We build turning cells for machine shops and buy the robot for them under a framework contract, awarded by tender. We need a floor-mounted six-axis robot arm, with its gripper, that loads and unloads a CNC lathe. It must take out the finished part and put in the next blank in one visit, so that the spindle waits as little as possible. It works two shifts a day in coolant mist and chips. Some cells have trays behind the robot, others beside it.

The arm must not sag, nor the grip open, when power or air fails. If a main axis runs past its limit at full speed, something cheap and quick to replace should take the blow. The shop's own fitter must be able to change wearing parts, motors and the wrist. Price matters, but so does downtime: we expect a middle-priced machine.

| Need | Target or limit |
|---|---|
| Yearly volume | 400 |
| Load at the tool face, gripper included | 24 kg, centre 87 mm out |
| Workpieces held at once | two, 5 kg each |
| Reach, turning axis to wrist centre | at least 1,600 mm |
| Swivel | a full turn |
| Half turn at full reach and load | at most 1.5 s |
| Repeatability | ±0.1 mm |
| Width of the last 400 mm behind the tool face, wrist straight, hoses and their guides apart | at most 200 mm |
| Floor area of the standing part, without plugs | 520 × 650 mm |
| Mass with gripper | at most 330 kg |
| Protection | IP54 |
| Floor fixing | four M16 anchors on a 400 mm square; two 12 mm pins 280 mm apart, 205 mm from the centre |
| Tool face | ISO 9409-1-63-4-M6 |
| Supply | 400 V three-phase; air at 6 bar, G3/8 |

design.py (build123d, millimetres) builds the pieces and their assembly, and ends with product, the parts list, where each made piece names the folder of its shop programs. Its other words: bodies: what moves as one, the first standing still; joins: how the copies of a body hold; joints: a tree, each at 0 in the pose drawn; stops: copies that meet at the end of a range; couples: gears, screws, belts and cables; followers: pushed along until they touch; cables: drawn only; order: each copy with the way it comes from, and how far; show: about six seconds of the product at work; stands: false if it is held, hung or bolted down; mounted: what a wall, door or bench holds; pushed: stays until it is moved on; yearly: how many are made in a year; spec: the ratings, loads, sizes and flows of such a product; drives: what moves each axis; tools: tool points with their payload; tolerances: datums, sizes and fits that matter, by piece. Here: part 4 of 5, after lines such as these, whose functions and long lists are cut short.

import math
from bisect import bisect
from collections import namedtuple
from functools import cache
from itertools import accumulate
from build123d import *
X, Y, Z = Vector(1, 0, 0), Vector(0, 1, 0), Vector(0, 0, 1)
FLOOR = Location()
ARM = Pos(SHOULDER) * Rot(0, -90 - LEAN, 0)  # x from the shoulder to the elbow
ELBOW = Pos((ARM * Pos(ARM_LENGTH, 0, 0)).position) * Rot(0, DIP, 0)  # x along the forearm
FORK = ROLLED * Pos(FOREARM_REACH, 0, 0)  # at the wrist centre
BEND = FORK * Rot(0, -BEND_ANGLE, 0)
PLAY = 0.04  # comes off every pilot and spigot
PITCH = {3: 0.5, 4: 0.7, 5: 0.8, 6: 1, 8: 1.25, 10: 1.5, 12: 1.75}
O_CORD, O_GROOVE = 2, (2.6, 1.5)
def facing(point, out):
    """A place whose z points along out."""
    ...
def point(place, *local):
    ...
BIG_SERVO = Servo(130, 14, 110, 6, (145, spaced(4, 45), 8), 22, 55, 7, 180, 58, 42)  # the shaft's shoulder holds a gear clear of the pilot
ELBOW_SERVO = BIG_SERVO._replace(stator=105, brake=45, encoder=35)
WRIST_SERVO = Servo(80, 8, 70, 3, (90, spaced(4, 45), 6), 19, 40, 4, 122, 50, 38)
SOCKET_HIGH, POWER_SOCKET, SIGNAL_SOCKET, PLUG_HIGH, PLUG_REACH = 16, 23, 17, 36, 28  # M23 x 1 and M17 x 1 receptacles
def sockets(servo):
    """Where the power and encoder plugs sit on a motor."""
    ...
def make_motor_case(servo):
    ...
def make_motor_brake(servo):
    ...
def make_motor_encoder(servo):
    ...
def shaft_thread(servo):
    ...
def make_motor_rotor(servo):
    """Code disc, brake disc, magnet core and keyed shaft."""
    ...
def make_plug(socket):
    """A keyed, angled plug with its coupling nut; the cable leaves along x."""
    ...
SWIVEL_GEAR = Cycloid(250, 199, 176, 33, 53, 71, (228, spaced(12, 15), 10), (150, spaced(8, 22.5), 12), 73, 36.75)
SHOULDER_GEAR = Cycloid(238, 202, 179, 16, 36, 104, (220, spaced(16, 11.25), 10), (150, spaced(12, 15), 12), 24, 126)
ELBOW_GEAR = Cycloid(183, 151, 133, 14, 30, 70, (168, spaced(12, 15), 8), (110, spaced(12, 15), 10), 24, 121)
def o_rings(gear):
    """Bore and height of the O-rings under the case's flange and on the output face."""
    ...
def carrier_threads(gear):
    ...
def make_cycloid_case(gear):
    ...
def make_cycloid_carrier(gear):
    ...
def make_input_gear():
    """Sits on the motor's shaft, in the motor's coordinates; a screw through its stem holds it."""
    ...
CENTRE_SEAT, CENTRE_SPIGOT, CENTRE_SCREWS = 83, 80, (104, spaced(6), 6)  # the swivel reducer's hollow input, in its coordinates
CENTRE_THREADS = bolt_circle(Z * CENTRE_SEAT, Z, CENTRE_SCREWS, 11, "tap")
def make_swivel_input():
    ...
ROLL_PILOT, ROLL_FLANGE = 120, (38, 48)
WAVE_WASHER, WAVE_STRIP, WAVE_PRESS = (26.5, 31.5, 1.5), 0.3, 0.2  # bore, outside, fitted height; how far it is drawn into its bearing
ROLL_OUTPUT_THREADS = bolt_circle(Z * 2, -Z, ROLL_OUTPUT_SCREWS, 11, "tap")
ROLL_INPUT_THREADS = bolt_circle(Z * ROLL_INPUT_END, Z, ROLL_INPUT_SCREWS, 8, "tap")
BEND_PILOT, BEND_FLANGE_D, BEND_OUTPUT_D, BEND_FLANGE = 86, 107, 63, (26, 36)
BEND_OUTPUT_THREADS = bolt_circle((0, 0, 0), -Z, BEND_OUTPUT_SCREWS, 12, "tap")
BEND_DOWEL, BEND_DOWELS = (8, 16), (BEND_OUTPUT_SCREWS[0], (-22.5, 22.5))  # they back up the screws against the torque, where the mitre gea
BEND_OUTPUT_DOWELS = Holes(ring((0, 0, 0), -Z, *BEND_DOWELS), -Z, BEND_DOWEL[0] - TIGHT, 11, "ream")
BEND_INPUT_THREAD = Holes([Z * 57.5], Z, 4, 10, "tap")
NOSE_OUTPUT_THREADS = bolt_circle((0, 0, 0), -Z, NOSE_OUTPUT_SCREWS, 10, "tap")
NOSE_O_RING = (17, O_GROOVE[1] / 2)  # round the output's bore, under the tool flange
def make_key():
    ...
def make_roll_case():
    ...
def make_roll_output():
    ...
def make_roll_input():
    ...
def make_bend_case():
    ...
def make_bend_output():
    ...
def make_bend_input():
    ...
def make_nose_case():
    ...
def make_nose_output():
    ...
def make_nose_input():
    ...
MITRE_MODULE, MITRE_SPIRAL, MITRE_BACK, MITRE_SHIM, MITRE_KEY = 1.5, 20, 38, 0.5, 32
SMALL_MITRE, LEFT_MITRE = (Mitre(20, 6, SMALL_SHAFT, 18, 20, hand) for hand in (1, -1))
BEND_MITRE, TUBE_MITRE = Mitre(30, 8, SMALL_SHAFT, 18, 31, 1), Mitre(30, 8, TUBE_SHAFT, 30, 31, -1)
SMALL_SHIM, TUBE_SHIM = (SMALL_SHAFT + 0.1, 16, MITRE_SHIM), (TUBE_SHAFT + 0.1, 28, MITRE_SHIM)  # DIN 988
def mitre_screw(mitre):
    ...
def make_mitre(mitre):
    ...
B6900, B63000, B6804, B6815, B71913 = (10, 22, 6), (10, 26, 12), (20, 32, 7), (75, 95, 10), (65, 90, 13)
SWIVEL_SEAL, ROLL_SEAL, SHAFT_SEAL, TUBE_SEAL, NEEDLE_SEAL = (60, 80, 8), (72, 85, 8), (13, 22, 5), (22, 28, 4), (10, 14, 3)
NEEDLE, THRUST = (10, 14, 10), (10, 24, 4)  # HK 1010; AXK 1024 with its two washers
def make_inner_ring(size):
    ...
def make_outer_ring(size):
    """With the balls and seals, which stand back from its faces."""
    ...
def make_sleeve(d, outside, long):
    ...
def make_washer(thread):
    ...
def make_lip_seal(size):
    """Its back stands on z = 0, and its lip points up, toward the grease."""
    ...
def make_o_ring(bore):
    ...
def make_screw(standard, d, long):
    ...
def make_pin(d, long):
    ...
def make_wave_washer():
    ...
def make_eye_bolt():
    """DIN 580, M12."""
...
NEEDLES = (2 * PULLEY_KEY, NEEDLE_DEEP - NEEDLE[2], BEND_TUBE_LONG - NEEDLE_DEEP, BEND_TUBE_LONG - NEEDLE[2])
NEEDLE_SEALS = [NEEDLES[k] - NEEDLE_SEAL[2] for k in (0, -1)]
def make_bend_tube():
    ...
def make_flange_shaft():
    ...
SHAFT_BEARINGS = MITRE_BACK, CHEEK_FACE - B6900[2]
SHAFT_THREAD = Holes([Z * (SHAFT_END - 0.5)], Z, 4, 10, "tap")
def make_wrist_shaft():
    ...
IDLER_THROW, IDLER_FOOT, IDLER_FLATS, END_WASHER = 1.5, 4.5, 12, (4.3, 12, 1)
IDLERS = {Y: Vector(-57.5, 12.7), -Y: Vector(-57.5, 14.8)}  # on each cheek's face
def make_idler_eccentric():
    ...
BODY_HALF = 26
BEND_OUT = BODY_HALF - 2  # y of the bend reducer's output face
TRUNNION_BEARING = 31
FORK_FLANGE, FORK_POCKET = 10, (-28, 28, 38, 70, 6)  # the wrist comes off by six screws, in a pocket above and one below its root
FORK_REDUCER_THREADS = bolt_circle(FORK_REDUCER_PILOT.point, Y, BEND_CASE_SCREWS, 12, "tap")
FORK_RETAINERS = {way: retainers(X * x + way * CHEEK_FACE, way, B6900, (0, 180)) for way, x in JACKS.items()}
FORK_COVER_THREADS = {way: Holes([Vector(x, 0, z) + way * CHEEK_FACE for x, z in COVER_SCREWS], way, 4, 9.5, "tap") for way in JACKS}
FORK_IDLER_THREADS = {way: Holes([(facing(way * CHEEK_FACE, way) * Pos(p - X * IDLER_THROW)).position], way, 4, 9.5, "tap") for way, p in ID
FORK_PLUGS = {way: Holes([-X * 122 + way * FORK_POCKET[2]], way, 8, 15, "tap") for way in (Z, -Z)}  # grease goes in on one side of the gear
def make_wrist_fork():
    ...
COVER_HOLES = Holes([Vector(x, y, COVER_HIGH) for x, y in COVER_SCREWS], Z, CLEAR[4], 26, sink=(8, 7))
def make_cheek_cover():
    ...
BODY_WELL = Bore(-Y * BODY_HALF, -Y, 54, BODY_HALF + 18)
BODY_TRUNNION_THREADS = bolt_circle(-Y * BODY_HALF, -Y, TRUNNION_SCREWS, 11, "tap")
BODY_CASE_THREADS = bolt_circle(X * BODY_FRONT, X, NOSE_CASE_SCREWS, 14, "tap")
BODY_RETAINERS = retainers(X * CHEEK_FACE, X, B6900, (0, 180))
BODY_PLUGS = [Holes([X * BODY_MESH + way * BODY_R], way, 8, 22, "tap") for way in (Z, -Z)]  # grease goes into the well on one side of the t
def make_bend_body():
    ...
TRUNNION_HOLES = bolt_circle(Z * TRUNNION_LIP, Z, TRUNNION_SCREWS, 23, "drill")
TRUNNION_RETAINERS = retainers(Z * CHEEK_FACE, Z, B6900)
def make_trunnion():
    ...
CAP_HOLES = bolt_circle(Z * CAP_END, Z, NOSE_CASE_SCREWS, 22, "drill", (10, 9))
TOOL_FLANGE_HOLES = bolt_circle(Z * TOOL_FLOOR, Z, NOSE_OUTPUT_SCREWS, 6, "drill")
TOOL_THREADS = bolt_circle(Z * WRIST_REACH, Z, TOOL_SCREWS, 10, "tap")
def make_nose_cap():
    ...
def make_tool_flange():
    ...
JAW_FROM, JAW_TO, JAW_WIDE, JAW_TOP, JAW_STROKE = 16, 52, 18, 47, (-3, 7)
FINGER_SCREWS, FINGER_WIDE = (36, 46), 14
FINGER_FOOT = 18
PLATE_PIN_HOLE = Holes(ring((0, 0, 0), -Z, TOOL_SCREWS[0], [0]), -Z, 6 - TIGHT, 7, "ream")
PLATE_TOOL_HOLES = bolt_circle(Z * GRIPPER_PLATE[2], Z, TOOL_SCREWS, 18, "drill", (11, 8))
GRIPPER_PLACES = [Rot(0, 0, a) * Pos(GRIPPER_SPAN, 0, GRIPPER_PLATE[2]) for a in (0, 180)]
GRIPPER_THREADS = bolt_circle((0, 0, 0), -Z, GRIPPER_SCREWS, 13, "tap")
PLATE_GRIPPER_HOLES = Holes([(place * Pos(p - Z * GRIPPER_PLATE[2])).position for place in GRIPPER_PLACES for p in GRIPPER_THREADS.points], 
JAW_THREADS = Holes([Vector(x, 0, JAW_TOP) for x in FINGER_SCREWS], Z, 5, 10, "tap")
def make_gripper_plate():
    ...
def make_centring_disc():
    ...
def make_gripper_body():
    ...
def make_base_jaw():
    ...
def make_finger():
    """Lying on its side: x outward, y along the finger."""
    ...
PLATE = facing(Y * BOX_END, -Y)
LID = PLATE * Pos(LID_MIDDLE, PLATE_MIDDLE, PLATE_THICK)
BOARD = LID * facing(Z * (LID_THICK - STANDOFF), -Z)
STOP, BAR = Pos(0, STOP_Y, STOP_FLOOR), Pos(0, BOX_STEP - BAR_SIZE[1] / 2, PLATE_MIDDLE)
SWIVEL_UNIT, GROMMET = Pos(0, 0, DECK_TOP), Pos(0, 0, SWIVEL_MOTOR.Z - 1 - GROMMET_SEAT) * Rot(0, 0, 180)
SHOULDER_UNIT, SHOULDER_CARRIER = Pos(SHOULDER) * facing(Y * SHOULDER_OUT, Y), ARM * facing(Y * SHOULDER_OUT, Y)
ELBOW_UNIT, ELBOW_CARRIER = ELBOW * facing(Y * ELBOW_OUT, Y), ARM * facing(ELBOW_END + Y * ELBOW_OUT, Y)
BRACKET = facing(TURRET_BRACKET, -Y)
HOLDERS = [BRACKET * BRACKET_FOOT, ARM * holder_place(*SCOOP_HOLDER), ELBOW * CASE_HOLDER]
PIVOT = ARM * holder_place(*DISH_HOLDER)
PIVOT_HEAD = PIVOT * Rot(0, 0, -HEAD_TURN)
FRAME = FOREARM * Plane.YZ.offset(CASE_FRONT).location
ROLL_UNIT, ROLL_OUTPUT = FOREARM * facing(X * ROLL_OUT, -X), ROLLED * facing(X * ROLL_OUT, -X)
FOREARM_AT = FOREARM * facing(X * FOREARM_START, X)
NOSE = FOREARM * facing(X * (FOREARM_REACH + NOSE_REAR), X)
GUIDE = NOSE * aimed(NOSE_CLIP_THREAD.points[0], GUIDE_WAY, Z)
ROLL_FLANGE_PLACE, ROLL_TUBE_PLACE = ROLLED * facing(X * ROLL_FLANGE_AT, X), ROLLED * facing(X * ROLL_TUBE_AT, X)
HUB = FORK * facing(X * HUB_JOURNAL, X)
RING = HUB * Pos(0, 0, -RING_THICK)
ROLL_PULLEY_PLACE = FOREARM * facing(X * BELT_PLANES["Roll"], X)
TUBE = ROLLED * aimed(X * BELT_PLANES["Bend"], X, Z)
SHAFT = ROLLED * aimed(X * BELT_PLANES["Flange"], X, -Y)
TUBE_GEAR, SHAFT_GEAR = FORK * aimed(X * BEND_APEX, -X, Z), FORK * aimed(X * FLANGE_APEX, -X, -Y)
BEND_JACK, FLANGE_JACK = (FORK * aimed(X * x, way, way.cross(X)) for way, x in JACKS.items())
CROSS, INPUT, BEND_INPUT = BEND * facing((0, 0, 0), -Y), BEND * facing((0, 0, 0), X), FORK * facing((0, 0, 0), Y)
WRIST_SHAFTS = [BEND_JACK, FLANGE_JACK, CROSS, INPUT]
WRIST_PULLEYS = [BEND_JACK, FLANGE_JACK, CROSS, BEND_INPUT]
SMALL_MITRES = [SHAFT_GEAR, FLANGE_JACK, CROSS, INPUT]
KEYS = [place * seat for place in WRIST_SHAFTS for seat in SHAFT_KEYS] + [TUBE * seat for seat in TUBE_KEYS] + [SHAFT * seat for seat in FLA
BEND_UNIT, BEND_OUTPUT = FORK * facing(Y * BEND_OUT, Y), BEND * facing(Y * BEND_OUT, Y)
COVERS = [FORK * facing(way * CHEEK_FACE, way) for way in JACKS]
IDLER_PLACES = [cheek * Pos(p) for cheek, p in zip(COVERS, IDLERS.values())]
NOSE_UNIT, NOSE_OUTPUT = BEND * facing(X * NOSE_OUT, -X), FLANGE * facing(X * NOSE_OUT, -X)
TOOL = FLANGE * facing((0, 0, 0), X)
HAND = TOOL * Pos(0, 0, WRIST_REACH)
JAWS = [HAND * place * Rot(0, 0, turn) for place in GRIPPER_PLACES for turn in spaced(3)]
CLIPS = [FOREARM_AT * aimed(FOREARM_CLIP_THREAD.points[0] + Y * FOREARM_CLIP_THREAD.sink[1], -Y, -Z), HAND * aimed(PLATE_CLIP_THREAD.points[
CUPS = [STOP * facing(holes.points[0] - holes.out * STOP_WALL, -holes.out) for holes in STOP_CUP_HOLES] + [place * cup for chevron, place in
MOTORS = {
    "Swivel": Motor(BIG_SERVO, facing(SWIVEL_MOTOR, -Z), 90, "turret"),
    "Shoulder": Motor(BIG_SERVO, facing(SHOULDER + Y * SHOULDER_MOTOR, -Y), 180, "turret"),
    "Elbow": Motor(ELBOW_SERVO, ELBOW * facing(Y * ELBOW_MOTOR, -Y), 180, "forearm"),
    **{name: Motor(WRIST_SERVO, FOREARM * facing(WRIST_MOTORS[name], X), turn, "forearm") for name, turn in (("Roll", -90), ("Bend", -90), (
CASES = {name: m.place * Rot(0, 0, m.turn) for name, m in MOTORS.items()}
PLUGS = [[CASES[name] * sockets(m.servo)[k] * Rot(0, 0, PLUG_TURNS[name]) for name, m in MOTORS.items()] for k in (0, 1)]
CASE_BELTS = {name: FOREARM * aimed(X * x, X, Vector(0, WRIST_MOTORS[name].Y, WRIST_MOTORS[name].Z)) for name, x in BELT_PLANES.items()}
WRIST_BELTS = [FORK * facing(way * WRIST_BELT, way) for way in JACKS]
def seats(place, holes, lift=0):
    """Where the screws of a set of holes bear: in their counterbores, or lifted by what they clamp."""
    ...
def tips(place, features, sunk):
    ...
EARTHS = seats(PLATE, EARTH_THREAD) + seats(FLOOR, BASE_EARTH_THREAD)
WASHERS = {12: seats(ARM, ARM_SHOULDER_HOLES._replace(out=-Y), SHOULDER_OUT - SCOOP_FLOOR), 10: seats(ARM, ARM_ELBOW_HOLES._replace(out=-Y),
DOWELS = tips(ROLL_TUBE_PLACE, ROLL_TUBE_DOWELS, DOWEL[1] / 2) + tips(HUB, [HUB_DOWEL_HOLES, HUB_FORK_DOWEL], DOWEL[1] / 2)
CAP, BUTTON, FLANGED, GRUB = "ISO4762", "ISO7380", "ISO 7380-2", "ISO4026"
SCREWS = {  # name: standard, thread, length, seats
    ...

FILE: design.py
    "Hatch screw": (BUTTON, 4, 10, [seat for place in HATCHES for seat in seats(ELBOW * place, HATCH_HOLES)]),
    "Harness clamp screw": (CAP, 5, 12, seats(FLOOR, TURRET_CLAMP_THREADS, CLAMP_FOOT) + seats(ELBOW, CASE_CLAMP_THREADS, CLAMP_FOOT)),
    "Valve screw": (CAP, 4, 35, seats(ELBOW, CASE_VALVE_THREADS, VALVE_HIGH)),
    "Frame screw": (CAP, 8, 30, seats(FRAME, FRAME_HOLES)),
    "Forearm screw": (CAP, 8, 25, seats(FRAME, FRAME_FOREARM_HOLES)),
    "Roll case screw": (CAP, 5, 20, seats(FRAME, FRAME_CASE_THREADS, ROLL_FLANGE[1] - ROLL_FLANGE[0])),
    "Roll flange screw": (CAP, 6, 20, seats(ROLL_OUTPUT, ROLL_OUTPUT_THREADS, ROLL_FLANGE_THICK)),
    "Roll tube screw": (CAP, 5, 20, seats(ROLL_FLANGE_PLACE, ROLL_FLANGE_TUBE_HOLES)),
    "Drive ring screw": (CAP, 5, 25, seats(RING, DRIVE_RING_HOLES)),
    "Hub screw": (CAP, 6, 45, seats(RING, DRIVE_RING_THREADS, HUB_FLOOR)),
    "Nose screw": (CAP, 5, 25, seats(NOSE, NOSE_THREADS, FOREARM_FLANGE)),
    "Clip screw": (BUTTON, 4, 16, [place * Pos(0, 0, CLIP_HIGH) for place in (GUIDE, *CLIPS)]),
    "Fork screw": (CAP, 6, 20, seats(HUB, HUB_FORK_THREADS, FORK_FLANGE)),
    "Roll pulley screw": (CAP, 4, 12, seats(ROLL_PULLEY_PLACE, ROLL_PULLEY_HOLES)),
    "Motor pulley set screw": (GRUB, 4, 6, [seat for name in BELT_PLANES for seat in tips(MOTORS[name].place, [MOTOR_PULLEY_SET_SCREW], 1.5)]),
    "Tube pulley set screw": (GRUB, 4, 8, tips(TUBE, [TUBE_PULLEY_SET_SCREW], 4)),
    "Shaft pulley set screw": (GRUB, 4, 12, tips(SHAFT, [SHAFT_PULLEY_SET_SCREW], 5)),
    "Mitre set screw": (GRUB, 4, 4, tips(TUBE_GEAR, [mitre_screw(TUBE_MITRE)], 1) + seats(BEND_JACK, mitre_screw(BEND_MITRE)) + [seat for place in SMALL_MITRES for seat in seats(place, mitre_screw(SMALL_MITRE))]),
    "Idler screw": (BUTTON, 4, 25, [place * Pos(-IDLER_THROW, 0, IDLER_FOOT + B63000[2] + END_WASHER[2]) for place in IDLER_PLACES]),
    "Retainer screw": (FLANGED, 4, 6, seats(FORK, FORK_RETAINERS[Y]) + seats(FORK, FORK_RETAINERS[-Y]) + seats(CROSS, TRUNNION_RETAINERS) + seats(BEND, BODY_RETAINERS)),
    "End screw": (BUTTON, 4, 10, [place * Pos(0, 0, SHAFT_END + PULLEY_WASHER[2]) for place in WRIST_PULLEYS] + [INPUT * Pos(0, 0, SHAFT_END + END_WASHER[2])]),
    "Bend case screw": (CAP, 5, 20, seats(FORK, FORK_REDUCER_THREADS, BEND_FLANGE[1] - BEND_FLANGE[0])),
    "Bend output screw": (CAP, 6, 16, seats(BEND_OUTPUT, BEND_OUTPUT_THREADS, BEND_OUT + BODY_HALF - BODY_WELL.depth)),
    "Trunnion screw": (CAP, 5, 30, seats(CROSS, TRUNNION_HOLES)),
    "Cover screw": (CAP, 4, 25, [seat for place in COVERS for seat in seats(place, COVER_HOLES)]),
    "Nose cap screw": (CAP, 5, 30, seats(INPUT, CAP_HOLES)),
    "Tool flange screw": (CAP, 5, 12, seats(TOOL, TOOL_FLANGE_HOLES)),
    "Gripper plate screw": (CAP, 6, 16, seats(HAND, PLATE_TOOL_HOLES)),
    "Gripper screw": (CAP, 6, 20, seats(HAND, PLATE_GRIPPER_HOLES)),
    "Finger screw": (CAP, 5, 25, [seat for place in JAWS for seat in seats(place, JAW_THREADS, FINGER_FOOT)]),
}


def screws(name):
    standard, d, long, places = SCREWS[name]
    return [place * make_screw(standard, d, long) for place in places]


def o_ring(place, gear, k):
    bore, z = o_rings(gear)[k]
    return place * Pos(0, 0, z) * make_o_ring(bore)


if __name__ == "__main__":
    wrist_bearings = [place * Pos(0, 0, z) for place in WRIST_SHAFTS for z in SHAFT_BEARINGS]
    tube_bearings = [TUBE * Pos(0, 0, z) for z in (TUBE_SHOULDERS[0] - B6804[2], TUBE_SHOULDERS[1])]
    eye_bolt, standoff, hatch = make_eye_bolt(), make_standoff(), make_belt_hatch()
    assembly = Compound(children=[
        FLOOR * make_base(),  # Base-1
        SWIVEL_UNIT * make_cable_tube(),  # Cable tube-1
        Pos(0, 0, DECK_LOW) * make_edge_bush(),  # Edge bush-1
        *[place * eye_bolt for place in seats(FLOOR, EYE_HOLES)],  # Eye bolt
        STOP * make_stop_block(),  # Stop block-1
        STOP * Pos(-SLIDER_REST, 0, 0) * make_stop_slider(),  # Stop slider-1
        SHOULDER_STOP_AT * make_shoulder_stop_bracket(),  # Shoulder stop bracket-1
        ELBOW * ELBOW_STOP_AT * make_elbow_stop_bracket(),  # Elbow stop bracket-1
        *[place * make_pin(*ARM_BUFFER_PIN) for place in tips(FLOOR, [SHOULDER_STOP_HOLES], BUFFER_SEAT) + tips(ELBOW, [ELBOW_STOP_HOLES], BUFFER_SEAT)],  # Arm buffer pin
        *[place * make_crush_cup() for place in CUPS[:4]],  # Crush cup
        *[place * make_small_crush_cup() for place in CUPS[4:]],  # Small crush cup
        *[place * Pos(0, 0, LARGE_STOP.long) * make_buffer(LARGE_STOP) for place in CUPS[:4]],  # Buffer
        *[place * Pos(0, 0, SMALL_STOP.long) * make_buffer(SMALL_STOP) for place in CUPS[4:]],  # Small buffer
        BAR * make_cable_bar(),  # Cable bar-1
        BAR * make_cable_clamp(),  # Cable clamp-1
        BAR * facing(BAR_GROOVE.point, Y) * make_trunk_sleeve(),  # Trunk sleeve-1
        PLATE * make_connector_plate(),  # Connector plate-1
        PLATE * Pos(POWER_INLET[0], PLATE_MIDDLE, PLATE_THICK) * make_inlet(POWER_INLET[1]),  # Power connector-1
        PLATE * Pos(SIGNAL_INLET[0], PLATE_MIDDLE, PLATE_THICK) * make_inlet(SIGNAL_INLET[1]),  # Robot connector-1

        PLATE * Pos(*USER_SOCKET[:2], PLATE_THICK) * make_bulkhead(USER_SOCKET[2], 0),  # User connector-1
        PLATE * Pos(*USER_SOCKET[:2], -5) * make_panel_nut(USER_SOCKET[2]),  # User connector nut-1
        PLATE * Pos(*AIR_INLET[:2], PLATE_THICK) * make_bulkhead(AIR_INLET[2], 8),  # Air inlet-1
        PLATE * Pos(*AIR_INLET[:2], -5) * make_panel_nut(AIR_INLET[2]),  # Air inlet nut-1
        *[place * make_sleeve(*LOCK_WASHER) for place in EARTHS],  # Toothed washer
        *[place * Pos(0, 0, LOCK_WASHER[2]) * make_sleeve(*EARTH_LUG) for place in EARTHS],  # Earth lug
        LID * make_battery_lid(),  # Battery lid-1
        *[LID * facing(p, -Z) * standoff for p in LID_STANDOFF_HOLES.points],  # Standoff
        BOARD * make_battery_board(),  # Battery board-1
        FLOOR * make_turret(),  # Turret-1
        SWIVEL_UNIT * make_cycloid_case(SWIVEL_GEAR),  # Swivel reducer case-1
        SWIVEL_UNIT * make_cycloid_carrier(SWIVEL_GEAR),  # Swivel reducer carrier-1
        SWIVEL_UNIT * make_swivel_input(),  # Swivel reducer input-1
        o_ring(SWIVEL_UNIT, SWIVEL_GEAR, 0),  # Swivel case O-ring-1
        o_ring(SWIVEL_UNIT, SWIVEL_GEAR, 1),  # Carrier O-ring-1
        SWIVEL_UNIT * Pos(0, 0, CENTRE_SEAT) * make_centre_gear(),  # Centre gear-1
        Pos(0, 0, CENTRE_BEARING) * make_inner_ring(B6815),  # Centre bearing inner-1
        Pos(0, 0, CENTRE_BEARING) * make_outer_ring(B6815),  # Centre bearing outer-1
        facing(Z * (CENTRE_BEARING + B6815[2] + SWIVEL_SEAL[2] + 1), -Z) * make_lip_seal(SWIVEL_SEAL),  # Swivel seal-1
        MOTORS["Swivel"].place * make_swivel_pinion(),  # Swivel pinion-1
        *[CASES[name] * make_motor_case(BIG_SERVO) for name in ("Swivel", "Shoulder")],  # Main motor stator
        *[MOTORS[name].place * make_motor_rotor(BIG_SERVO) for name in ("Swivel", "Shoulder")],  # Main motor rotor
        *[CASES[name] * make_motor_brake(BIG_SERVO) for name in ("Swivel", "Shoulder")],  # Main motor brake
        *[CASES[name] * make_motor_encoder(BIG_SERVO) for name in ("Swivel", "Shoulder")],  # Main motor encoder
        *[MOTORS[name].place * Pos(0, 0, O_GROOVE[0] / 2) * make_o_ring(BIG_SERVO.pilot) for name in ("Swivel", "Shoulder", "Elbow")],  # Motor O-ring
        SHOULDER_UNIT * make_cycloid_case(SHOULDER_GEAR),  # Shoulder reducer case-1
        SHOULDER_CARRIER * make_cycloid_carrier(SHOULDER_GEAR),  # Shoulder reducer carrier-1
        MOTORS["Shoulder"].place * make_input_gear(),  # Shoulder reducer input-1
        o_ring(SHOULDER_UNIT, SHOULDER_GEAR, 0),  # Shoulder case O-ring-1
        o_ring(SHOULDER_CARRIER, SHOULDER_GEAR, 1),  # Carrier O-ring-2
        GROMMET * make_trunk_grommet(),  # Trunk grommet-1
        TURRET_CLAMP * make_harness_clamp(TURRET_CLAMP_HIGH, 18),  # Turret harness clamp-1
        BRACKET * make_conduit_bracket(),  # Conduit bracket-1
        *[place * make_holder() for place in HOLDERS],  # Conduit holder
        ARM * make_lower_arm(),  # Lower arm-1
        *[place * make_washer(12) for place in WASHERS[12]],  # Shoulder washer
        *[place * make_washer(10) for place in WASHERS[10]],  # Elbow washer
        PIVOT * make_holder_foot(),  # Swivel holder foot-1
        PIVOT_HEAD * make_holder_head(),  # Swivel holder head-1
        ELBOW * make_elbow_housing(),  # Elbow housing-1
        *[ELBOW * place * hatch for place in HATCHES],  # Belt hatch
        ELBOW_UNIT * make_cycloid_case(ELBOW_GEAR),  # Elbow reducer case-1
        ELBOW_CARRIER * make_cycloid_carrier(ELBOW_GEAR),  # Elbow reducer carrier-1
        MOTORS["Elbow"].place * make_input_gear(),  # Elbow reducer input-1
        o_ring(ELBOW_UNIT, ELBOW_GEAR, 0),  # Elbow case O-ring-1
        o_ring(ELBOW_CARRIER, ELBOW_GEAR, 1),  # Elbow carrier O-ring-1
        CASES["Elbow"] * make_motor_case(ELBOW_SERVO),  # Elbow motor stator-1
        MOTORS["Elbow"].place * make_motor_rotor(ELBOW_SERVO),  # Elbow motor rotor-1
        CASES["Elbow"] * make_motor_brake(ELBOW_SERVO),  # Elbow motor brake-1
        CASES["Elbow"] * make_motor_encoder(ELBOW_SERVO),  # Elbow motor encoder-1
        *[CASES[name] * make_motor_case(WRIST_SERVO) for name in WRIST_MOTORS],  # Wrist motor stator
        *[MOTORS[name].place * make_motor_rotor(WRIST_SERVO) for name in WRIST_MOTORS],  # Wrist motor rotor
        *[CASES[name] * make_motor_brake(WRIST_SERVO) for name in WRIST_MOTORS],  # Wrist motor brake
        *[CASES[name] * make_motor_encoder(WRIST_SERVO) for name in WRIST_MOTORS],  # Wrist motor encoder
        *[place * make_plug(POWER_SOCKET) for place in PLUGS[0]],  # Power plug
        *[place * make_plug(SIGNAL_SOCKET) for place in PLUGS[1]],  # Encoder plug
        ELBOW * CASE_CLAMP * make_harness_clamp(CASE_CLAMP_HIGH, DUCT - 1),  # Elbow harness clamp-1
        ELBOW * Pos(CASE_VALVE) * make_valve_block(),  # Valve block-1
        ELBOW * Pos(CASE_VALVE) * VALVE_PLUG * make_small_plug(VALVE_SOCKET),  # Valve plug-1
        *[ELBOW * Pos(CASE_VALVE) * place * make_small_plug(SWITCH_SOCKET) for place in SWITCH_PLUGS],  # Switch plug
        MOTORS["Roll"].place * make_roll_motor_pulley(),  # Roll motor pulley-1
        MOTORS["Bend"].place * make_bend_motor_pulley(),  # Bend motor pulley-1
        MOTORS["Flange"].place * make_flange_motor_pulley(),  # Flange motor pulley-1
        CASE_BELTS["Roll"] * make_belt(ROLL_TEETH, DRIVE_TEETH, BELT_CENTRES["Roll"]),  # Roll belt-1
        *[CASE_BELTS[name] * make_belt(DRIVE_TEETH, DRIVE_TEETH, BELT_CENTRES[name]) for name in ("Bend", "Flange")],  # Motor belt
        FRAME * make_wrist_drive_frame(),  # Wrist drive frame-1
        *[place * make_pin(6, 16) for place in seats(ELBOW, CASE_DOWEL_HOLES, -8)],  # Frame dowel
        ROLL_UNIT * make_roll_case(),  # Roll reducer case-1
        ROLL_OUTPUT * make_roll_output(),  # Roll reducer output-1
        ROLL_UNIT * make_roll_input(),  # Roll reducer input-1
        ROLL_PULLEY_PLACE * make_roll_pulley(),  # Roll pulley-1
        FOREARM_AT * make_forearm(),  # Forearm-1
        NOSE * make_nose_housing(),  # Roll bearing housing-1
        *[HUB * Pos(0, 0, z) * make_inner_ring(B71913) for z in (ROLL_SHIM[2], ROLL_SHIM[2] + B71913[2])],  # Roll bearing inner
        *[HUB * Pos(0, 0, z) * make_outer_ring(B71913) for z in (ROLL_SHIM[2], ROLL_SHIM[2] + B71913[2])],  # Roll bearing outer
        HUB * make_sleeve(*ROLL_SHIM),  # Roll bearing shim-1
        NOSE * facing(Z * NOSE_LONG, -Z) * make_lip_seal(ROLL_SEAL),  # Roll seal-1
        GUIDE * make_hose_eye(GUIDE_EYE),  # Hose guide-1
        *[place * make_hose_eye(CLIP_EYE) for place in CLIPS],  # Hose clip
        ROLL_FLANGE_PLACE * make_roll_flange(),  # Roll flange-1
        ROLL_TUBE_PLACE * make_roll_tube(),  # Roll tube-1
        *[place * make_pin(*DOWEL) for place in DOWELS],  # Drive dowel
        RING * make_drive_ring(),  # Drive ring-1
        HUB * make_roll_hub(),  # Roll hub-1
        TUBE * make_bend_tube(),  # Bend tube-1
        TUBE * make_tube_pulley(),  # Tube pulley-1
        *[place * make_inner_ring(B6804) for place in tube_bearings],  # Tube bearing inner
        *[place * make_outer_ring(B6804) for place in tube_bearings],  # Tube bearing outer
        TUBE * facing(Z * (TUBE_SHOULDERS[0] + WAVE_WASHER[2]), -Z) * make_wave_washer(),  # Wave washer-1
        *[TUBE * Pos(0, 0, z) * make_sleeve(NEEDLE[0] + PLAY, *NEEDLE[1:]) for z in NEEDLES],  # Needle bearing
        *[TUBE * Pos(0, 0, z) * make_lip_seal(NEEDLE_SEAL) for z in NEEDLE_SEALS],  # Needle seal
        TUBE * Pos(0, 0, TUBE_SHOULDERS[1] - TUBE_SEAL[2]) * make_lip_seal(TUBE_SEAL),  # Tube seal-1
        TUBE_GEAR * make_mitre(TUBE_MITRE),  # Tube mitre gear-1
        TUBE_GEAR * Pos(0, 0, MITRE_BACK - MITRE_SHIM) * make_sleeve(*TUBE_SHIM),  # Tube gear shim-1
        SHAFT * make_flange_shaft(),  # Flange shaft-1
        SHAFT * make_shaft_pulley(),  # Shaft pulley-1
        SHAFT * Pos(0, 0, SHAFT_PULLEY_LONG) * make_sleeve(10.2, 18, 1),  # Thrust washer-1
        SHAFT_GEAR * Pos(0, 0, MITRE_BACK) * make_sleeve(THRUST[0] + 0.1, *THRUST[1:]),  # Thrust bearing-1
        FORK * make_wrist_fork(),  # Wrist fork-1
        *[place * make_wrist_shaft() for place in WRIST_SHAFTS],  # Wrist shaft
        *[place * make_key() for place in KEYS],  # Key
        *[place * make_inner_ring(B6900) for place in wrist_bearings],  # Wrist bearing inner
        *[place * make_outer_ring(B6900) for place in wrist_bearings],  # Wrist bearing outer
        *[place * facing(Z * SHAFT_BEARINGS[1], -Z) * make_lip_seal(SHAFT_SEAL) for place in WRIST_SHAFTS[:3]],  # Shaft seal
        BEND_JACK * make_mitre(BEND_MITRE),  # Bend mitre gear-1
        *[place * make_mitre(SMALL_MITRE) for place in SMALL_MITRES[::2]],  # Mitre gear
        *[place * make_mitre(LEFT_MITRE) for place in SMALL_MITRES[1::2]],  # Left mitre gear
        *[place * Pos(0, 0, MITRE_BACK - MITRE_SHIM) * make_sleeve(*SMALL_SHIM) for place in (*WRIST_SHAFTS, SHAFT_GEAR)],  # Gear shim
        *[place * make_wrist_pulley() for place in WRIST_PULLEYS],  # Wrist pulley
        *[place * Pos(0, 0, SHAFT_END) * make_pulley_washer() for place in WRIST_PULLEYS],  # Pulley washer
        WRIST_BELTS[0] * make_belt(WRIST_TEETH, WRIST_TEETH, BEND_APEX, IDLERS[Y]),  # Bend belt-1
        WRIST_BELTS[1] * make_belt(WRIST_TEETH, WRIST_TEETH, FLANGE_APEX, IDLERS[-Y]),  # Flange belt-1
        *[place * make_idler_eccentric() for place in IDLER_PLACES],  # Idler eccentric
        *[place * Pos(0, 0, IDLER_FOOT) * make_inner_ring(B63000) for place in IDLER_PLACES],  # Idler bearing inner
        *[place * Pos(0, 0, IDLER_FOOT) * make_outer_ring(B63000) for place in IDLER_PLACES],  # Idler bearing outer
        *[place * Pos(-IDLER_THROW, 0, IDLER_FOOT + B63000[2]) * make_sleeve(*END_WASHER) for place in IDLER_PLACES],  # Idler washer
        *[place * make_cheek_cover() for place in COVERS],  # Cheek cover
        BEND_UNIT * make_bend_case(),  # Bend reducer case-1
        BEND_OUTPUT * make_bend_output(),  # Bend reducer output-1
        *[place * make_pin(*BEND_DOWEL) for place in seats(BEND_OUTPUT, BEND_OUTPUT_DOWELS, -10)],  # Bend dowel
        BEND_UNIT * make_bend_input(),  # Bend reducer input-1
        BEND * make_bend_body(),  # Bend body-1
        CROSS * make_trunnion(),  # Trunnion-1
        CROSS * Pos(0, 0, TRUNNION_BEARING) * make_inner_ring(B6815),  # Trunnion bearing inner-1
        CROSS * Pos(0, 0, TRUNNION_BEARING) * make_outer_ring(B6815),  # Trunnion bearing outer-1
        NOSE_UNIT * make_nose_case(),  # Flange reducer case-1
        NOSE_OUTPUT * make_nose_output(),  # Flange reducer output-1
        NOSE_UNIT * make_nose_input(),  # Flange reducer input-1
        INPUT * Pos(0, 0, SHAFT_END) * make_sleeve(*END_WASHER),  # End washer-1
        INPUT * make_nose_cap(),  # Nose cap-1
        NOSE_OUTPUT * Pos(0, 0, NOSE_O_RING[1]) * make_o_ring(NOSE_O_RING[0]),  # Flange O-ring-1
        TOOL * make_tool_flange(),  # Tool flange-1
        HAND * make_gripper_plate(),  # Gripper plate-1
        HAND * make_centring_disc(),  # Centring disc-1
        seats(HAND, PLATE_PIN_HOLE, -6)[0] * make_pin(6, 12),  # Tool dowel-1
        *[HAND * place * make_gripper_body() for place in GRIPPER_PLACES],  # Gripper body
        *[place * make_base_jaw() for place in JAWS],  # Gripper jaw
        *[place * Pos(0, FINGER_WIDE / 2, JAW_TOP) * Rot(90, 0, 0) * make_finger() for place in JAWS],  # Finger
        *screws("Swivel carrier screw"),  # Swivel carrier screw
        *screws("Swivel case screw"),  # Swivel case screw
        *screws("Centre gear screw"),  # Centre gear screw
        *screws("Stop block screw"),  # Stop block screw
        *screws("Swivel buffer screw"),  # Swivel buffer screw
        *screws("Shoulder buffer screw"),  # Shoulder buffer screw
        *screws("Elbow buffer screw"),  # Elbow buffer screw
        *screws("Stop bracket screw"),  # Stop bracket screw
        *screws("Cable bar screw"),  # Cable bar screw
        *screws("Cable clamp screw"),  # Cable clamp screw
        *screws("Plate screw"),  # Plate screw
        *screws("Inlet screw"),  # Inlet screw
        *screws("Lid screw"),  # Lid screw
        *screws("Board screw"),  # Board screw
        *screws("Earth screw"),  # Earth screw
        *screws("Main motor screw"),  # Main motor screw
        *screws("Wrist motor screw"),  # Wrist motor screw
        *screws("Pinion set screw"),  # Pinion set screw
        *screws("Input gear screw"),  # Input gear screw
        *screws("Shoulder case screw"),  # Shoulder case screw
        *screws("Shoulder carrier screw"),  # Shoulder carrier screw
        *screws("Elbow case screw"),  # Elbow case screw
        *screws("Elbow carrier screw"),  # Elbow carrier screw
        *screws("Grease plug"),  # Grease plug
        *screws("Base grease plug"),  # Base grease plug
        *screws("Belt case plug"),  # Belt case plug
        *screws("Bracket screw"),  # Bracket screw
        *screws("Bracket holder screw"),  # Bracket holder screw
        *screws("Holder screw"),  # Holder screw
        *screws("Holder foot screw"),  # Holder foot screw
        *screws("Hatch screw"),  # Hatch screw
        *screws("Harness clamp screw"),  # Harness clamp screw
        *screws("Valve screw"),  # Valve screw
        *screws("Frame screw"),  # Frame screw
        *screws("Forearm screw"),  # Forearm screw
        *screws("Roll case screw"),  # Roll case screw
        *screws("Roll flange screw"),  # Roll flange screw
        *screws("Roll tube screw"),  # Roll tube screw
        *screws("Drive ring screw"),  # Drive ring screw
        *screws("Hub screw"),  # Hub screw
        *screws("Nose screw"),  # Nose screw
        *screws("Clip screw"),  # Clip screw
        *screws("Fork screw"),  # Fork screw
        *screws("Roll pulley screw"),  # Roll pulley screw
        *screws("Motor pulley set screw"),  # Motor pulley set screw
        *screws("Tube pulley set screw"),  # Tube pulley set screw
        *screws("Shaft pulley set screw"),  # Shaft pulley set screw
        *screws("Mitre set screw"),  # Mitre set screw
        *screws("Idler screw"),  # Idler screw
        *screws("Retainer screw"),  # Retainer screw
        *screws("End screw"),  # End screw
        *screws("Bend case screw"),  # Bend case screw
        *screws("Bend output screw"),  # Bend output screw
        *screws("Trunnion screw"),  # Trunnion screw
        *screws("Cover screw"),  # Cover screw
        *screws("Nose cap screw"),  # Nose cap screw
        *screws("Tool flange screw"),  # Tool flange screw
        *screws("Gripper plate screw"),  # Gripper plate screw
        *screws("Gripper screw"),  # Gripper screw
        *screws("Finger screw"),  # Finger screw
    ])


# ================================================================ product
BLUE, BLACK, GREY = "#0a6ee1 paint", "black paint", "grey paint"
IRON, CAST_ALLOY, ALLOY, C45, GEAR_STEEL = "ductile iron", "aluminium A356", "aluminium 6061-T6", "steel C45", "case-hardening steel 16MnCr5"
SHEET, SHAFT_STEEL, RACE_STEEL, CRUSH_ALLOY, RUBBER = "mild steel S235", "alloy steel 42CrMo4", "bearing steel 100Cr6", "aluminium 6063-T6", "rubber NBR"


def xyz(vector):
    return [round(v, 4) for v in vector]


def threads(*features):
    return [{"male": False, "d": f.d, "pitch": PITCH[f.d], "from": xyz(p), "to": xyz(p - f.out * f.depth)} for f in features for p in f.points]


def plain_thread(male, d, pitch, z0, z1):
    return [{"male": male, "d": d, "pitch": pitch, "from": [0, 0, z0], "to": [0, 0, z1]}]


def made(name, material, finish, *tapped):
    return {name: {"folder": name.lower().replace(" ", "_"), "material": material, "finish": finish, **({"threads": threads(*tapped)} if tapped else {})}}


def bought(name, what, grams, finish="steel", material="steel", tapped=()):
    return {name: {"bought": what, "grams": grams, "finish": finish, "material": material, **({"threads": list(tapped)} if tapped else {})}}


def servo_pieces(name, what, servo, grams):
    what = f"AC servo motor 400 V {what} with thermal protector, 24 V brake and absolute encoder"
    power, signal = (socket_thread(d, place, 2, SOCKET_HIGH) for d, place in zip((POWER_SOCKET, SIGNAL_SOCKET), sockets(servo)))
    return (bought(f"{name} stator", what, grams[0], BLACK, tapped=power) | bought(f"{name} rotor", what, grams[1], tapped=threads(shaft_thread(servo)) if servo.square > 100 else ())
            | bought(f"{name} brake", what, grams[2], BLACK) | bought(f"{name} encoder", what, grams[3], BLACK, "aluminium", signal))


def reducer_pieces(name, what, output, grams, output_threads, input_threads=()):
    return (bought(f"{name} case", what, grams[0], BLUE if output == "carrier" else "steel") | bought(f"{name} {output}", what, grams[1], tapped=threads(output_threads))
            | bought(f"{name} input", what, grams[2], tapped=threads(*input_threads)))


def bearing_pieces(name, what, grams):
    return bought(f"{name} inner", what, round(0.35 * grams)) | bought(f"{name} outer", what, round(0.65 * grams))


PAINTED_SCREWS = ("Shoulder carrier screw", "Elbow carrier screw")  # they are sprayed with the arm


def screw_piece(name):
    standard, d, long, _ = SCREWS[name]
    if standard == FLANGED:
        return bought(name, f"flanged button head screw {standard} M{d}x{long}", round(d * d * (long + 2 * d) / 170, 1), "blackened steel", tapped=plain_thread(True, d, PITCH[d], 0, -long))
    return {name: {"bought": f"{standard} M{d}x{long}", "finish": BLUE if name in PAINTED_SCREWS else "blackened steel"}}


def o_ring_piece(name, gear, k):
    return {name: {"bought": f"ORING {o_rings(gear)[k][0]}x{O_CORD}", "material": "rubber NBR"}}


def mitre_piece(name, mitre, grams):
    what = f"hardened and ground spiral mitre gear, module {MITRE_MODULE}, {mitre.teeth} teeth, {'right' if mitre.hand > 0 else 'left'} hand, bore {mitre.bore} with keyway"
    return bought(name, what, grams, tapped=threads(mitre_screw(mitre)))


def socket_thread(d, place, start, end):
    return [{"male": True, "d": d, "pitch": 1, "from": xyz(point(place, 0, 0, start)), "to": xyz(point(place, 0, 0, end))}]


def fitting_pieces(name, what, d, pitch, grams):
    return (bought(name, what, grams, "nickel", "brass", plain_thread(True, d, pitch, 0, -PLATE_THICK - 8))
            | bought(f"{name} nut", f"lock nut of the {name.lower()}", round(grams / 6), "nickel", "brass", plain_thread(False, d, pitch, 0, 5)))


GRIPPER = "three-jaw gripper with double-acting pneumatic cylinder, size 100, 10 mm stroke, 6 bar, with grip-keeping spring, pilot check valves and 24 V jaw switch"
PIECES = [
    made("Base", IRON, BLUE, EYE_HOLES, BASE_PLATE_THREADS, BASE_BAR_THREADS, BASE_EARTH_THREAD, BASE_STOP_THREADS, BASE_PLUG),
    made("Cable tube", C45, "blackened steel"),
    made("Stop block", C45, BLUE),
    made("Stop slider", SHAFT_STEEL, BLUE),
    made("Connector plate", SHEET, BLACK, INLET_THREADS, LID_THREADS, EARTH_THREAD),
    made("Battery lid", SHEET, BLACK),
    made("Battery board", "FR4", "green plastic"),
    made("Turret", IRON, BLUE, TURRET_CASE_THREADS, TURRET_MOTOR_THREADS, TURRET_CLAMP_THREADS, SHOULDER_CASE_THREADS, SHOULDER_STOP_THREAD, TURRET_BRACKET_THREADS, SHOULDER_MOTOR_THREADS, *TURRET_PLUGS),
    made("Centre gear", GEAR_STEEL, "steel"),
    made("Swivel pinion", GEAR_STEEL, "steel", PINION_SET_SCREW),
    made("Conduit bracket", SHEET, "zinc steel", BRACKET_THREADS),
    made("Lower arm", CAST_ALLOY, BLUE, *ARM_HOLDER_THREADS, *ARM_PLUGS),
    made("Elbow housing", CAST_ALLOY, BLUE, ELBOW_CASE_THREADS, *CASE_HATCH_THREADS, CASE_HOLDER_THREADS, ELBOW_MOTOR_THREADS, *CASE_MOTOR_THREADS.values(),
         CASE_FRAME_THREADS, CASE_CLAMP_THREADS, CASE_VALVE_THREADS, CASE_PLUGS, ELBOW_STOP_THREAD, ELBOW_PLUG),
    made("Wrist drive frame", ALLOY, BLUE, FRAME_CASE_THREADS),
    made("Forearm", CAST_ALLOY, BLUE, FOREARM_THREADS, FOREARM_CLIP_THREAD),
    made("Roll flange", ALLOY, "aluminium"),
    made("Roll tube", ALLOY, "aluminium", *ROLL_TUBE_THREADS),
    made("Drive ring", C45, "steel", DRIVE_RING_THREADS),
    made("Roll hub", C45, BLUE, HUB_FORK_THREADS),
    made("Roll bearing housing", ALLOY, BLUE, NOSE_THREADS, NOSE_CLIP_THREAD),
    *(made(f"{name} motor pulley", ALLOY, "aluminium", MOTOR_PULLEY_SET_SCREW) for name in BELT_PLANES),
    made("Roll pulley", ALLOY, "aluminium"),
    made("Tube pulley", ALLOY, "aluminium", TUBE_PULLEY_SET_SCREW),
    made("Shaft pulley", ALLOY, "aluminium", SHAFT_PULLEY_SET_SCREW),
    made("Wrist pulley", ALLOY, "aluminium"),
    made("Pulley washer", SHEET, "zinc steel"),
    made("Bend tube", C45, "steel"),
    made("Flange shaft", RACE_STEEL, "steel"),
    made("Idler eccentric", C45, "blackened steel"),
    made("Wrist shaft", SHAFT_STEEL, "steel", SHAFT_THREAD),
    made("Wrist fork", CAST_ALLOY, BLUE, FORK_REDUCER_THREADS, *FORK_RETAINERS.values(), *FORK_COVER_THREADS.values(), *FORK_IDLER_THREADS.values(), *FORK_PLUGS.values()),
    made("Cheek cover", ALLOY, BLUE),
    made("Bend body", ALLOY, BLUE, BODY_TRUNNION_THREADS, BODY_CASE_THREADS, BODY_RETAINERS, *BODY_PLUGS),
    made("Trunnion", ALLOY, "aluminium", TRUNNION_RETAINERS),

    made("Nose cap", ALLOY, BLUE),
    made("Tool flange", C45, "blackened steel", TOOL_THREADS),
    made("Gripper plate", ALLOY, "aluminium"),
    made("Centring disc", C45, "steel"),
    made("Finger", C45, "nickel"),
    made("Belt hatch", SHEET, BLUE),
    made("Cable bar", ALLOY, "aluminium", BAR_THREADS),
    made("Cable clamp", ALLOY, "aluminium"),
    *(made(f"{name} stop bracket", C45, BLUE) for name in ("Shoulder", "Elbow")),
    *(made(name, CRUSH_ALLOY, BLUE) for name in ("Crush cup", "Small crush cup")),
    *(made(f"Trunk {name}", RUBBER, "black rubber") for name in ("sleeve", "grommet")),
    servo_pieces("Main motor", "4 kW, 12.7 N m at 3000 rpm, 4500 rpm at most,", BIG_SERVO, (8400, 3100, 2000, 600)),
    servo_pieces("Elbow motor", "2 kW, 6.4 N m at 3000 rpm, 4500 rpm at most,", ELBOW_SERVO, (4600, 1700, 1500, 500)),
    servo_pieces("Wrist motor", "750 W, 2.4 N m at 3000 rpm, 6000 rpm at most,", WRIST_SERVO, (1800, 750, 600, 200)),
    reducer_pieces("Swivel reducer", "hollow cycloidal reducer, 980 N m, 36.75:1", "carrier", (7500, 10200, 1800), carrier_threads(SWIVEL_GEAR), [CENTRE_THREADS]),
    reducer_pieces("Shoulder reducer", "two-stage cycloidal reducer, 1570 N m, 126:1", "carrier", (4800, 16700, 450), carrier_threads(SHOULDER_GEAR)),
    reducer_pieces("Elbow reducer", "two-stage cycloidal reducer, 600 N m, 121:1", "carrier", (2400, 6200, 450), carrier_threads(ELBOW_GEAR)),
    reducer_pieces("Roll reducer", "hollow strain wave reducer, size 32, 50:1", "output", (1100, 1200, 800), ROLL_OUTPUT_THREADS, [ROLL_INPUT_THREADS]),
    reducer_pieces("Bend reducer", "strain wave reducer, size 25, 80:1", "output", (850, 440, 210), BEND_OUTPUT_THREADS, [BEND_INPUT_THREAD]),
    reducer_pieces("Flange reducer", "strain wave reducer, size 20, 50:1", "output", (560, 290, 130), NOSE_OUTPUT_THREADS),
    bearing_pieces("Centre bearing", "ball bearing 6815-2RS", 145),
    bearing_pieces("Roll bearing", "angular contact ball bearing 71913", 185),
    bearing_pieces("Trunnion bearing", "ball bearing 6815-2RS", 145),
    bearing_pieces("Idler bearing", "ball bearing 63000-2RS", 25),
    bearing_pieces("Tube bearing", "ball bearing 6804-2RS", 18),
    bearing_pieces("Wrist bearing", "ball bearing 6900-2RS", 10),
    bought("Needle bearing", "drawn cup needle bearing HK 1010", 4),
    bought("Thrust bearing", "needle thrust bearing AXK 1024 with two washers", 9),
    bought("Thrust washer", "bronze thrust washer 10 x 18 x 1", 1.4, "bronze", "bronze"),
    bought("Swivel seal", "rotary shaft seal 60 x 80 x 8", 24, "black rubber", "rubber NBR"),
    bought("Roll seal", "rotary shaft seal 72 x 85 x 8", 19, "black rubber", "rubber NBR"),
    bought("Shaft seal", "rotary shaft seal 13 x 22 x 5", 3, "black rubber", "rubber FKM"),
    bought("Tube seal", "rotary shaft seal G 22 x 28 x 4", 1.8, "black rubber", "rubber NBR"),
    bought("Needle seal", "rotary shaft seal G 10 x 14 x 3", 0.5, "black rubber", "rubber NBR"),
    o_ring_piece("Swivel case O-ring", SWIVEL_GEAR, 0), o_ring_piece("Shoulder case O-ring", SHOULDER_GEAR, 0), o_ring_piece("Elbow case O-ring", ELBOW_GEAR, 0),
    o_ring_piece("Carrier O-ring", SWIVEL_GEAR, 1), o_ring_piece("Elbow carrier O-ring", ELBOW_GEAR, 1),
    {"Motor O-ring": {"bought": f"ORING {BIG_SERVO.pilot}x{O_CORD}", "material": "rubber NBR"}},
    {"Flange O-ring": {"bought": f"ORING {NOSE_O_RING[0]}x{O_CORD}", "material": "rubber NBR"}},
    bought("Roll bearing shim", "laminated shim ring 65 x 72 x 1", 6),
    bought("Tube gear shim", "shim ring DIN 988 20 x 28 x 0.5", 1.2),
    bought("Gear shim", "shim ring DIN 988 10 x 16 x 0.5", 0.5),
    {"Wave washer": {"bought": "wave washer for a 32 mm bearing seat, 3 mm free, 50 N at 1.5 mm", "grams": 0.6, "finish": "blackened steel", "material": "spring steel", "flexible": True}},
    mitre_piece("Tube mitre gear", TUBE_MITRE, 80), mitre_piece("Bend mitre gear", BEND_MITRE, 75), mitre_piece("Mitre gear", SMALL_MITRE, 45), mitre_piece("Left mitre gear", LEFT_MITRE, 45),
    *(bought(name, f"timing belt HTD {long}-5M-9", round(long / 28), "black rubber", "rubber CR") for name, long in (("Roll belt", 355), ("Motor belt", 325), ("Bend belt", 355), ("Flange belt", 305))),
    *(bought(name, f"polyurethane buffer {stop.buffer} x {BUFFER_HIGH}, 95 Shore A, on a steel plate with an M6 nut", grams, "black rubber", "TPU", threads(BUFFER_THREAD))
      for name, stop, grams in (("Buffer", LARGE_STOP, 24), ("Small buffer", SMALL_STOP, 15))),
    bought("Arm buffer pin", "hardened dowel pin ISO 8734 16 x 60", 94, "blackened steel"),
    bought("Eye bolt", "lifting eye bolt DIN 580 M12", 170, BLUE, tapped=plain_thread(True, 12, PITCH[12], 0, -20)),
    {name: {"bought": f"ISO2338 {size}"} for name, size in (("Frame dowel", "6x16"), ("Drive dowel", "6x20"), ("Bend dowel", "8x16"), ("Tool dowel", "6x12"))},
    {f"{name} washer": {"bought": f"ISO7089 M{d}", "finish": BLUE} for name, d in (("Shoulder", 12), ("Elbow", 10))},
    bought("Key", "parallel key DIN 6885 A 3 x 3 x 10", 0.7),
    *(bought(f"{name} washer", "washer ISO 7093 M4", 0.8) for name in ("End", "Idler")),
    bought("Earth lug", "ring cable lug M5, 4 mm2", 0.8, "tin", "copper"),
    bought("Toothed washer", "toothed lock washer DIN 6798 A 5.3", 0.25),
    {"Standoff": {"bought": f"STANDOFF M3x{STANDOFF}"}},
    bought("Power connector", "rectangular bulkhead connector, size 16 B, 500 V, 6 poles of 40 A, 20 poles of 16 A and earth", 260, GREY, "aluminium"),
    bought("Robot connector", "rectangular bulkhead connector, size 10 B, 250 V, 42 poles of 10 A", 190, GREY, "aluminium"),
    fitting_pieces("User connector", "round bulkhead connector, 17 poles, 24 V 3 A", *USER_SOCKET[2:], 90),
    fitting_pieces("Air inlet", "bulkhead air fitting G3/8, 10 bar", *AIR_INLET[2:], 50),
    bought("Edge bush", "edge bush for a 50 mm hole", 11, "black plastic", "PA6"),
    bought("Turret harness clamp", "lined cable clamp, 18 mm, on a tall foot", 140, "grey plastic", "PA6"),
    bought("Elbow harness clamp", "lined cable clamp, 29 mm, on a foot", 55, "black plastic", "PA6"),
    bought("Power plug", "keyed angled motor plug M23, 6 poles, 630 V 30 A", 90, BLACK, "zinc", plain_thread(False, POWER_SOCKET, 1, 2, SOCKET_HIGH)),
    bought("Encoder plug", "keyed angled encoder plug M17, 12 poles, 60 V 3 A", 50, BLACK, "zinc", plain_thread(False, SIGNAL_SOCKET, 1, 2, SOCKET_HIGH)),
    bought("Valve block", "valve terminal with two 5/2 impulse solenoid valves 24 V 1 W and two switch inputs", 260, BLACK, "aluminium",
           [t for d, place in zip((VALVE_SOCKET, SWITCH_SOCKET, SWITCH_SOCKET), (VALVE_PLUG, *SWITCH_PLUGS)) for t in socket_thread(d, place, 1, SMALL_SOCKET_HIGH)]),
    bought("Valve plug", "keyed plug M12, 12 poles, 30 V 1.5 A", 15, BLACK, "zinc", plain_thread(False, VALVE_SOCKET, 1, 1, SMALL_SOCKET_HIGH)),
    bought("Switch plug", "keyed plug M8, 4 poles, 30 V 3 A", 6, BLACK, "zinc", plain_thread(False, SWITCH_SOCKET, 1, 1, SMALL_SOCKET_HIGH)),
    bought("Conduit holder", "holder for NW 29 corrugated conduit", 130, "black plastic", "PA6"),
    *(bought(f"Swivel holder {part}", "swivelling holder for NW 29 corrugated conduit", grams, "black plastic", "PA6") for part, grams in (("foot", 320), ("head", 100))),
    bought("Hose clip", "clip for an 18 mm bundle of hoses", 5, "black plastic", "PA6"),
    bought("Hose guide", "guide ring for a spiral hose, 68 mm", 12, "black plastic", "PA6"),
    bought("Gripper body", GRIPPER, 1300, "aluminium", "aluminium", threads(GRIPPER_THREADS)),
    bought("Gripper jaw", GRIPPER, 100, tapped=threads(JAW_THREADS)),
    *map(screw_piece, SCREWS)]


def one(*names):
    return [f"{name}-1" for name in names]


def some(name, first, last=None):
    return [f"{name}-{k}" for k in range(first, (last or first) + 1)]


def every(*names):
    return [copy for name in names for copy in some(name, 1, len(SCREWS[name][3]))]


def washers(name):
    return some(f"{name} washer", 1, len(every(f"{name} carrier screw")))


def parts(name, words, k=1):
    return [f"{name} {word}-{k}" for word in words]


STATOR, SERVO, RINGS = ("stator", "brake", "encoder"), ("stator", "rotor", "brake", "encoder"), ("inner", "outer")
MOTOR_COPIES = {"Swivel": ("Main motor", 1), "Shoulder": ("Main motor", 2), "Elbow": ("Elbow motor", 1), "Roll": ("Wrist motor", 1), "Bend": ("Wrist motor", 2), "Flange": ("Wrist motor", 3)}


def motor(name, words):
    return parts(MOTOR_COPIES[name][0], words, MOTOR_COPIES[name][1])


def shaft_set(k):
    return [f"Wrist shaft-{k}", f"Gear shim-{k}", *some("Key", 2 * k - 1, 2 * k), *some("Wrist bearing inner", 2 * k - 1, 2 * k)]


def pulley_set(k):
    return [f"{name}-{k}" for name in ("Wrist pulley", "Pulley washer", "End screw")]


BODIES = {
    "base": ["Base-1"],
    "stop slider": ["Stop slider-1"],
    "turret": [*one("Turret", "Swivel reducer case", "Swivel case O-ring", "Centre bearing outer", "Swivel seal", "Shoulder reducer case", "Shoulder case O-ring", "Trunk grommet", "Turret harness clamp", "Conduit bracket", "Conduit holder"),
               *motor("Swivel", STATOR), *motor("Shoulder", STATOR), *some("Power plug", 1, 2), *some("Encoder plug", 1, 2), *some("Main motor screw", 1, 8),
               *one("Shoulder stop bracket", "Stop bracket screw"), *some("Crush cup", 3, 4), *some("Buffer", 3, 4), *some("Arm buffer pin", 1, 2),
               *some("Motor O-ring", 1, 2), *some("Grease plug", 1, 2), *some("Harness clamp screw", 1, 2), *every("Shoulder buffer screw", "Swivel case screw", "Shoulder case screw", "Bracket screw", "Bracket holder screw")],
    "centre gear": [*one("Swivel reducer input", "Centre gear", "Centre bearing inner"), *every("Centre gear screw")],
    "swivel rotor": one("Main motor rotor", "Swivel pinion", "Pinion set screw"),
    "shoulder rotor": ["Main motor rotor-2", *one("Shoulder reducer input", "Input gear screw")],
    "lower arm": [*one("Lower arm", "Shoulder reducer carrier", "Elbow reducer carrier", "Elbow carrier O-ring", "Swivel holder foot"), "Carrier O-ring-2", "Conduit holder-2", *some("Holder screw", 1, 2), *some("Grease plug", 3, 4),
                  *washers("Shoulder"), *washers("Elbow"), *every("Shoulder carrier screw", "Elbow carrier screw", "Holder foot screw")],
    "holder head": ["Swivel holder head-1"],
    "forearm": [*one("Elbow housing", "Elbow reducer case", "Elbow case O-ring", "Elbow harness clamp", "Valve block", "Valve plug", "Roll belt", "Wrist drive frame", "Roll reducer case", "Forearm", "Roll bearing housing", "Roll seal", "Hose guide", "Hose clip"),
                *(copy for name in ("Elbow", *WRIST_MOTORS) for copy in motor(name, STATOR)), *some("Power plug", 3, 6), *some("Encoder plug", 3, 6), *some("Belt hatch", 1, 2),
                "Elbow stop bracket-1", "Stop bracket screw-2", *some("Small crush cup", 1, 2), *some("Small buffer", 1, 2), *some("Arm buffer pin", 3, 4), *every("Elbow buffer screw"),
                *some("Main motor screw", 9, 12), "Motor O-ring-3", "Grease plug-5", "Conduit holder-3", *some("Holder screw", 3, 4), *some("Harness clamp screw", 3, 4), *some("Motor belt", 1, 2), *some("Frame dowel", 1, 2),
                *some("Roll bearing outer", 1, 2), *some("Switch plug", 1, 2), *some("Clip screw", 1, 2), *every("Elbow case screw", "Wrist motor screw", "Valve screw", "Frame screw", "Forearm screw", "Roll case screw", "Nose screw", "Hatch screw", "Belt case plug")],
    "elbow rotor": [*one("Elbow motor rotor", "Elbow reducer input"), "Input gear screw-2"],
    "roll input": [*one("Roll reducer input", "Roll pulley", "Tube bearing outer", "Wave washer"), *every("Roll pulley screw")],
    "roll rotor": ["Wrist motor rotor-1", "Roll motor pulley-1", "Motor pulley set screw-3"],
    "bend rotor": ["Wrist motor rotor-2", "Bend motor pulley-1", "Motor pulley set screw-2"],
    "flange rotor": ["Wrist motor rotor-3", "Flange motor pulley-1", "Motor pulley set screw-1"],
    "fork": [*one("Roll reducer output", "Roll flange", "Roll tube", "Drive ring", "Roll bearing shim", "Roll hub", "Wrist fork", "Bend belt", "Flange belt", "Bend reducer case", "Trunnion bearing outer"),
             "Tube bearing outer-2", "Tube seal-1", *some("Shaft seal", 1, 2), *some("Grease plug", 6, 7), *some("Drive dowel", 1, len(DOWELS)), *some("Roll bearing inner", 1, 2), *some("Wrist bearing outer", 1, 4), *some("Retainer screw", 1, 4), *some("Cheek cover", 1, 2),
             *(copy for k in (1, 2) for copy in parts("Idler", ("eccentric", "bearing inner", "washer", "screw"), k)),
             *every("Roll flange screw", "Roll tube screw", "Drive ring screw", "Hub screw", "Fork screw", "Bend case screw", "Cover screw")],
    "bend tube": [*one("Bend tube", "Tube pulley", "Tube pulley set screw", "Tube mitre gear", "Tube gear shim", "Mitre set screw"), *some("Key", 9, 10), *some("Tube bearing inner", 1, 2), *some("Needle bearing", 1, len(NEEDLES)), *some("Needle seal", 1, 2)],
    "flange shaft": [*one("Flange shaft", "Shaft pulley", "Shaft pulley set screw", "Thrust washer", "Thrust bearing", "Mitre gear"), "Mitre set screw-3", "Gear shim-5", *some("Key", 11, 12)],
    "bend jack": [*shaft_set(1), *pulley_set(1), "Bend mitre gear-1", "Mitre set screw-2"],
    "flange jack": [*shaft_set(2), *pulley_set(2), "Left mitre gear-1", "Mitre set screw-4"],
    "bend idler": ["Idler bearing outer-1"],
    "flange idler": ["Idler bearing outer-2"],
    "bend input": ["Bend reducer input-1", *pulley_set(4)],
    "bend body": [*one("Bend body", "Bend reducer output", "Trunnion", "Trunnion bearing inner", "Flange reducer case", "Nose cap"), *some("Wrist bearing outer", 5, 8), *some("Retainer screw", 5, 8), *some("Grease plug", 8, 9),
                  "Shaft seal-3", *some("Bend dowel", 1, 2), *every("Bend output screw", "Trunnion screw", "Nose cap screw")],
    "cross shaft": [*shaft_set(3), *pulley_set(3), "Mitre gear-2", "Mitre set screw-5"],
    "flange input": [*shaft_set(4), "Left mitre gear-2", "Mitre set screw-6", "End screw-5", *one("Flange reducer input", "End washer")],
    "hand": [*one("Flange reducer output", "Flange O-ring", "Tool flange", "Gripper plate", "Centring disc", "Tool dowel"), *some("Gripper body", 1, 2), "Hose clip-2", "Clip screw-3",
             *every("Tool flange screw", "Gripper plate screw", "Gripper screw")],
    **{f"jaw {k}": [f"Gripper jaw-{k}", f"Finger-{k}", *some("Finger screw", 2 * k - 1, 2 * k)] for k in range(1, len(JAWS) + 1)}}


def pressed(into, *copies):
    return [[copy, into, "press"] for copy in copies]
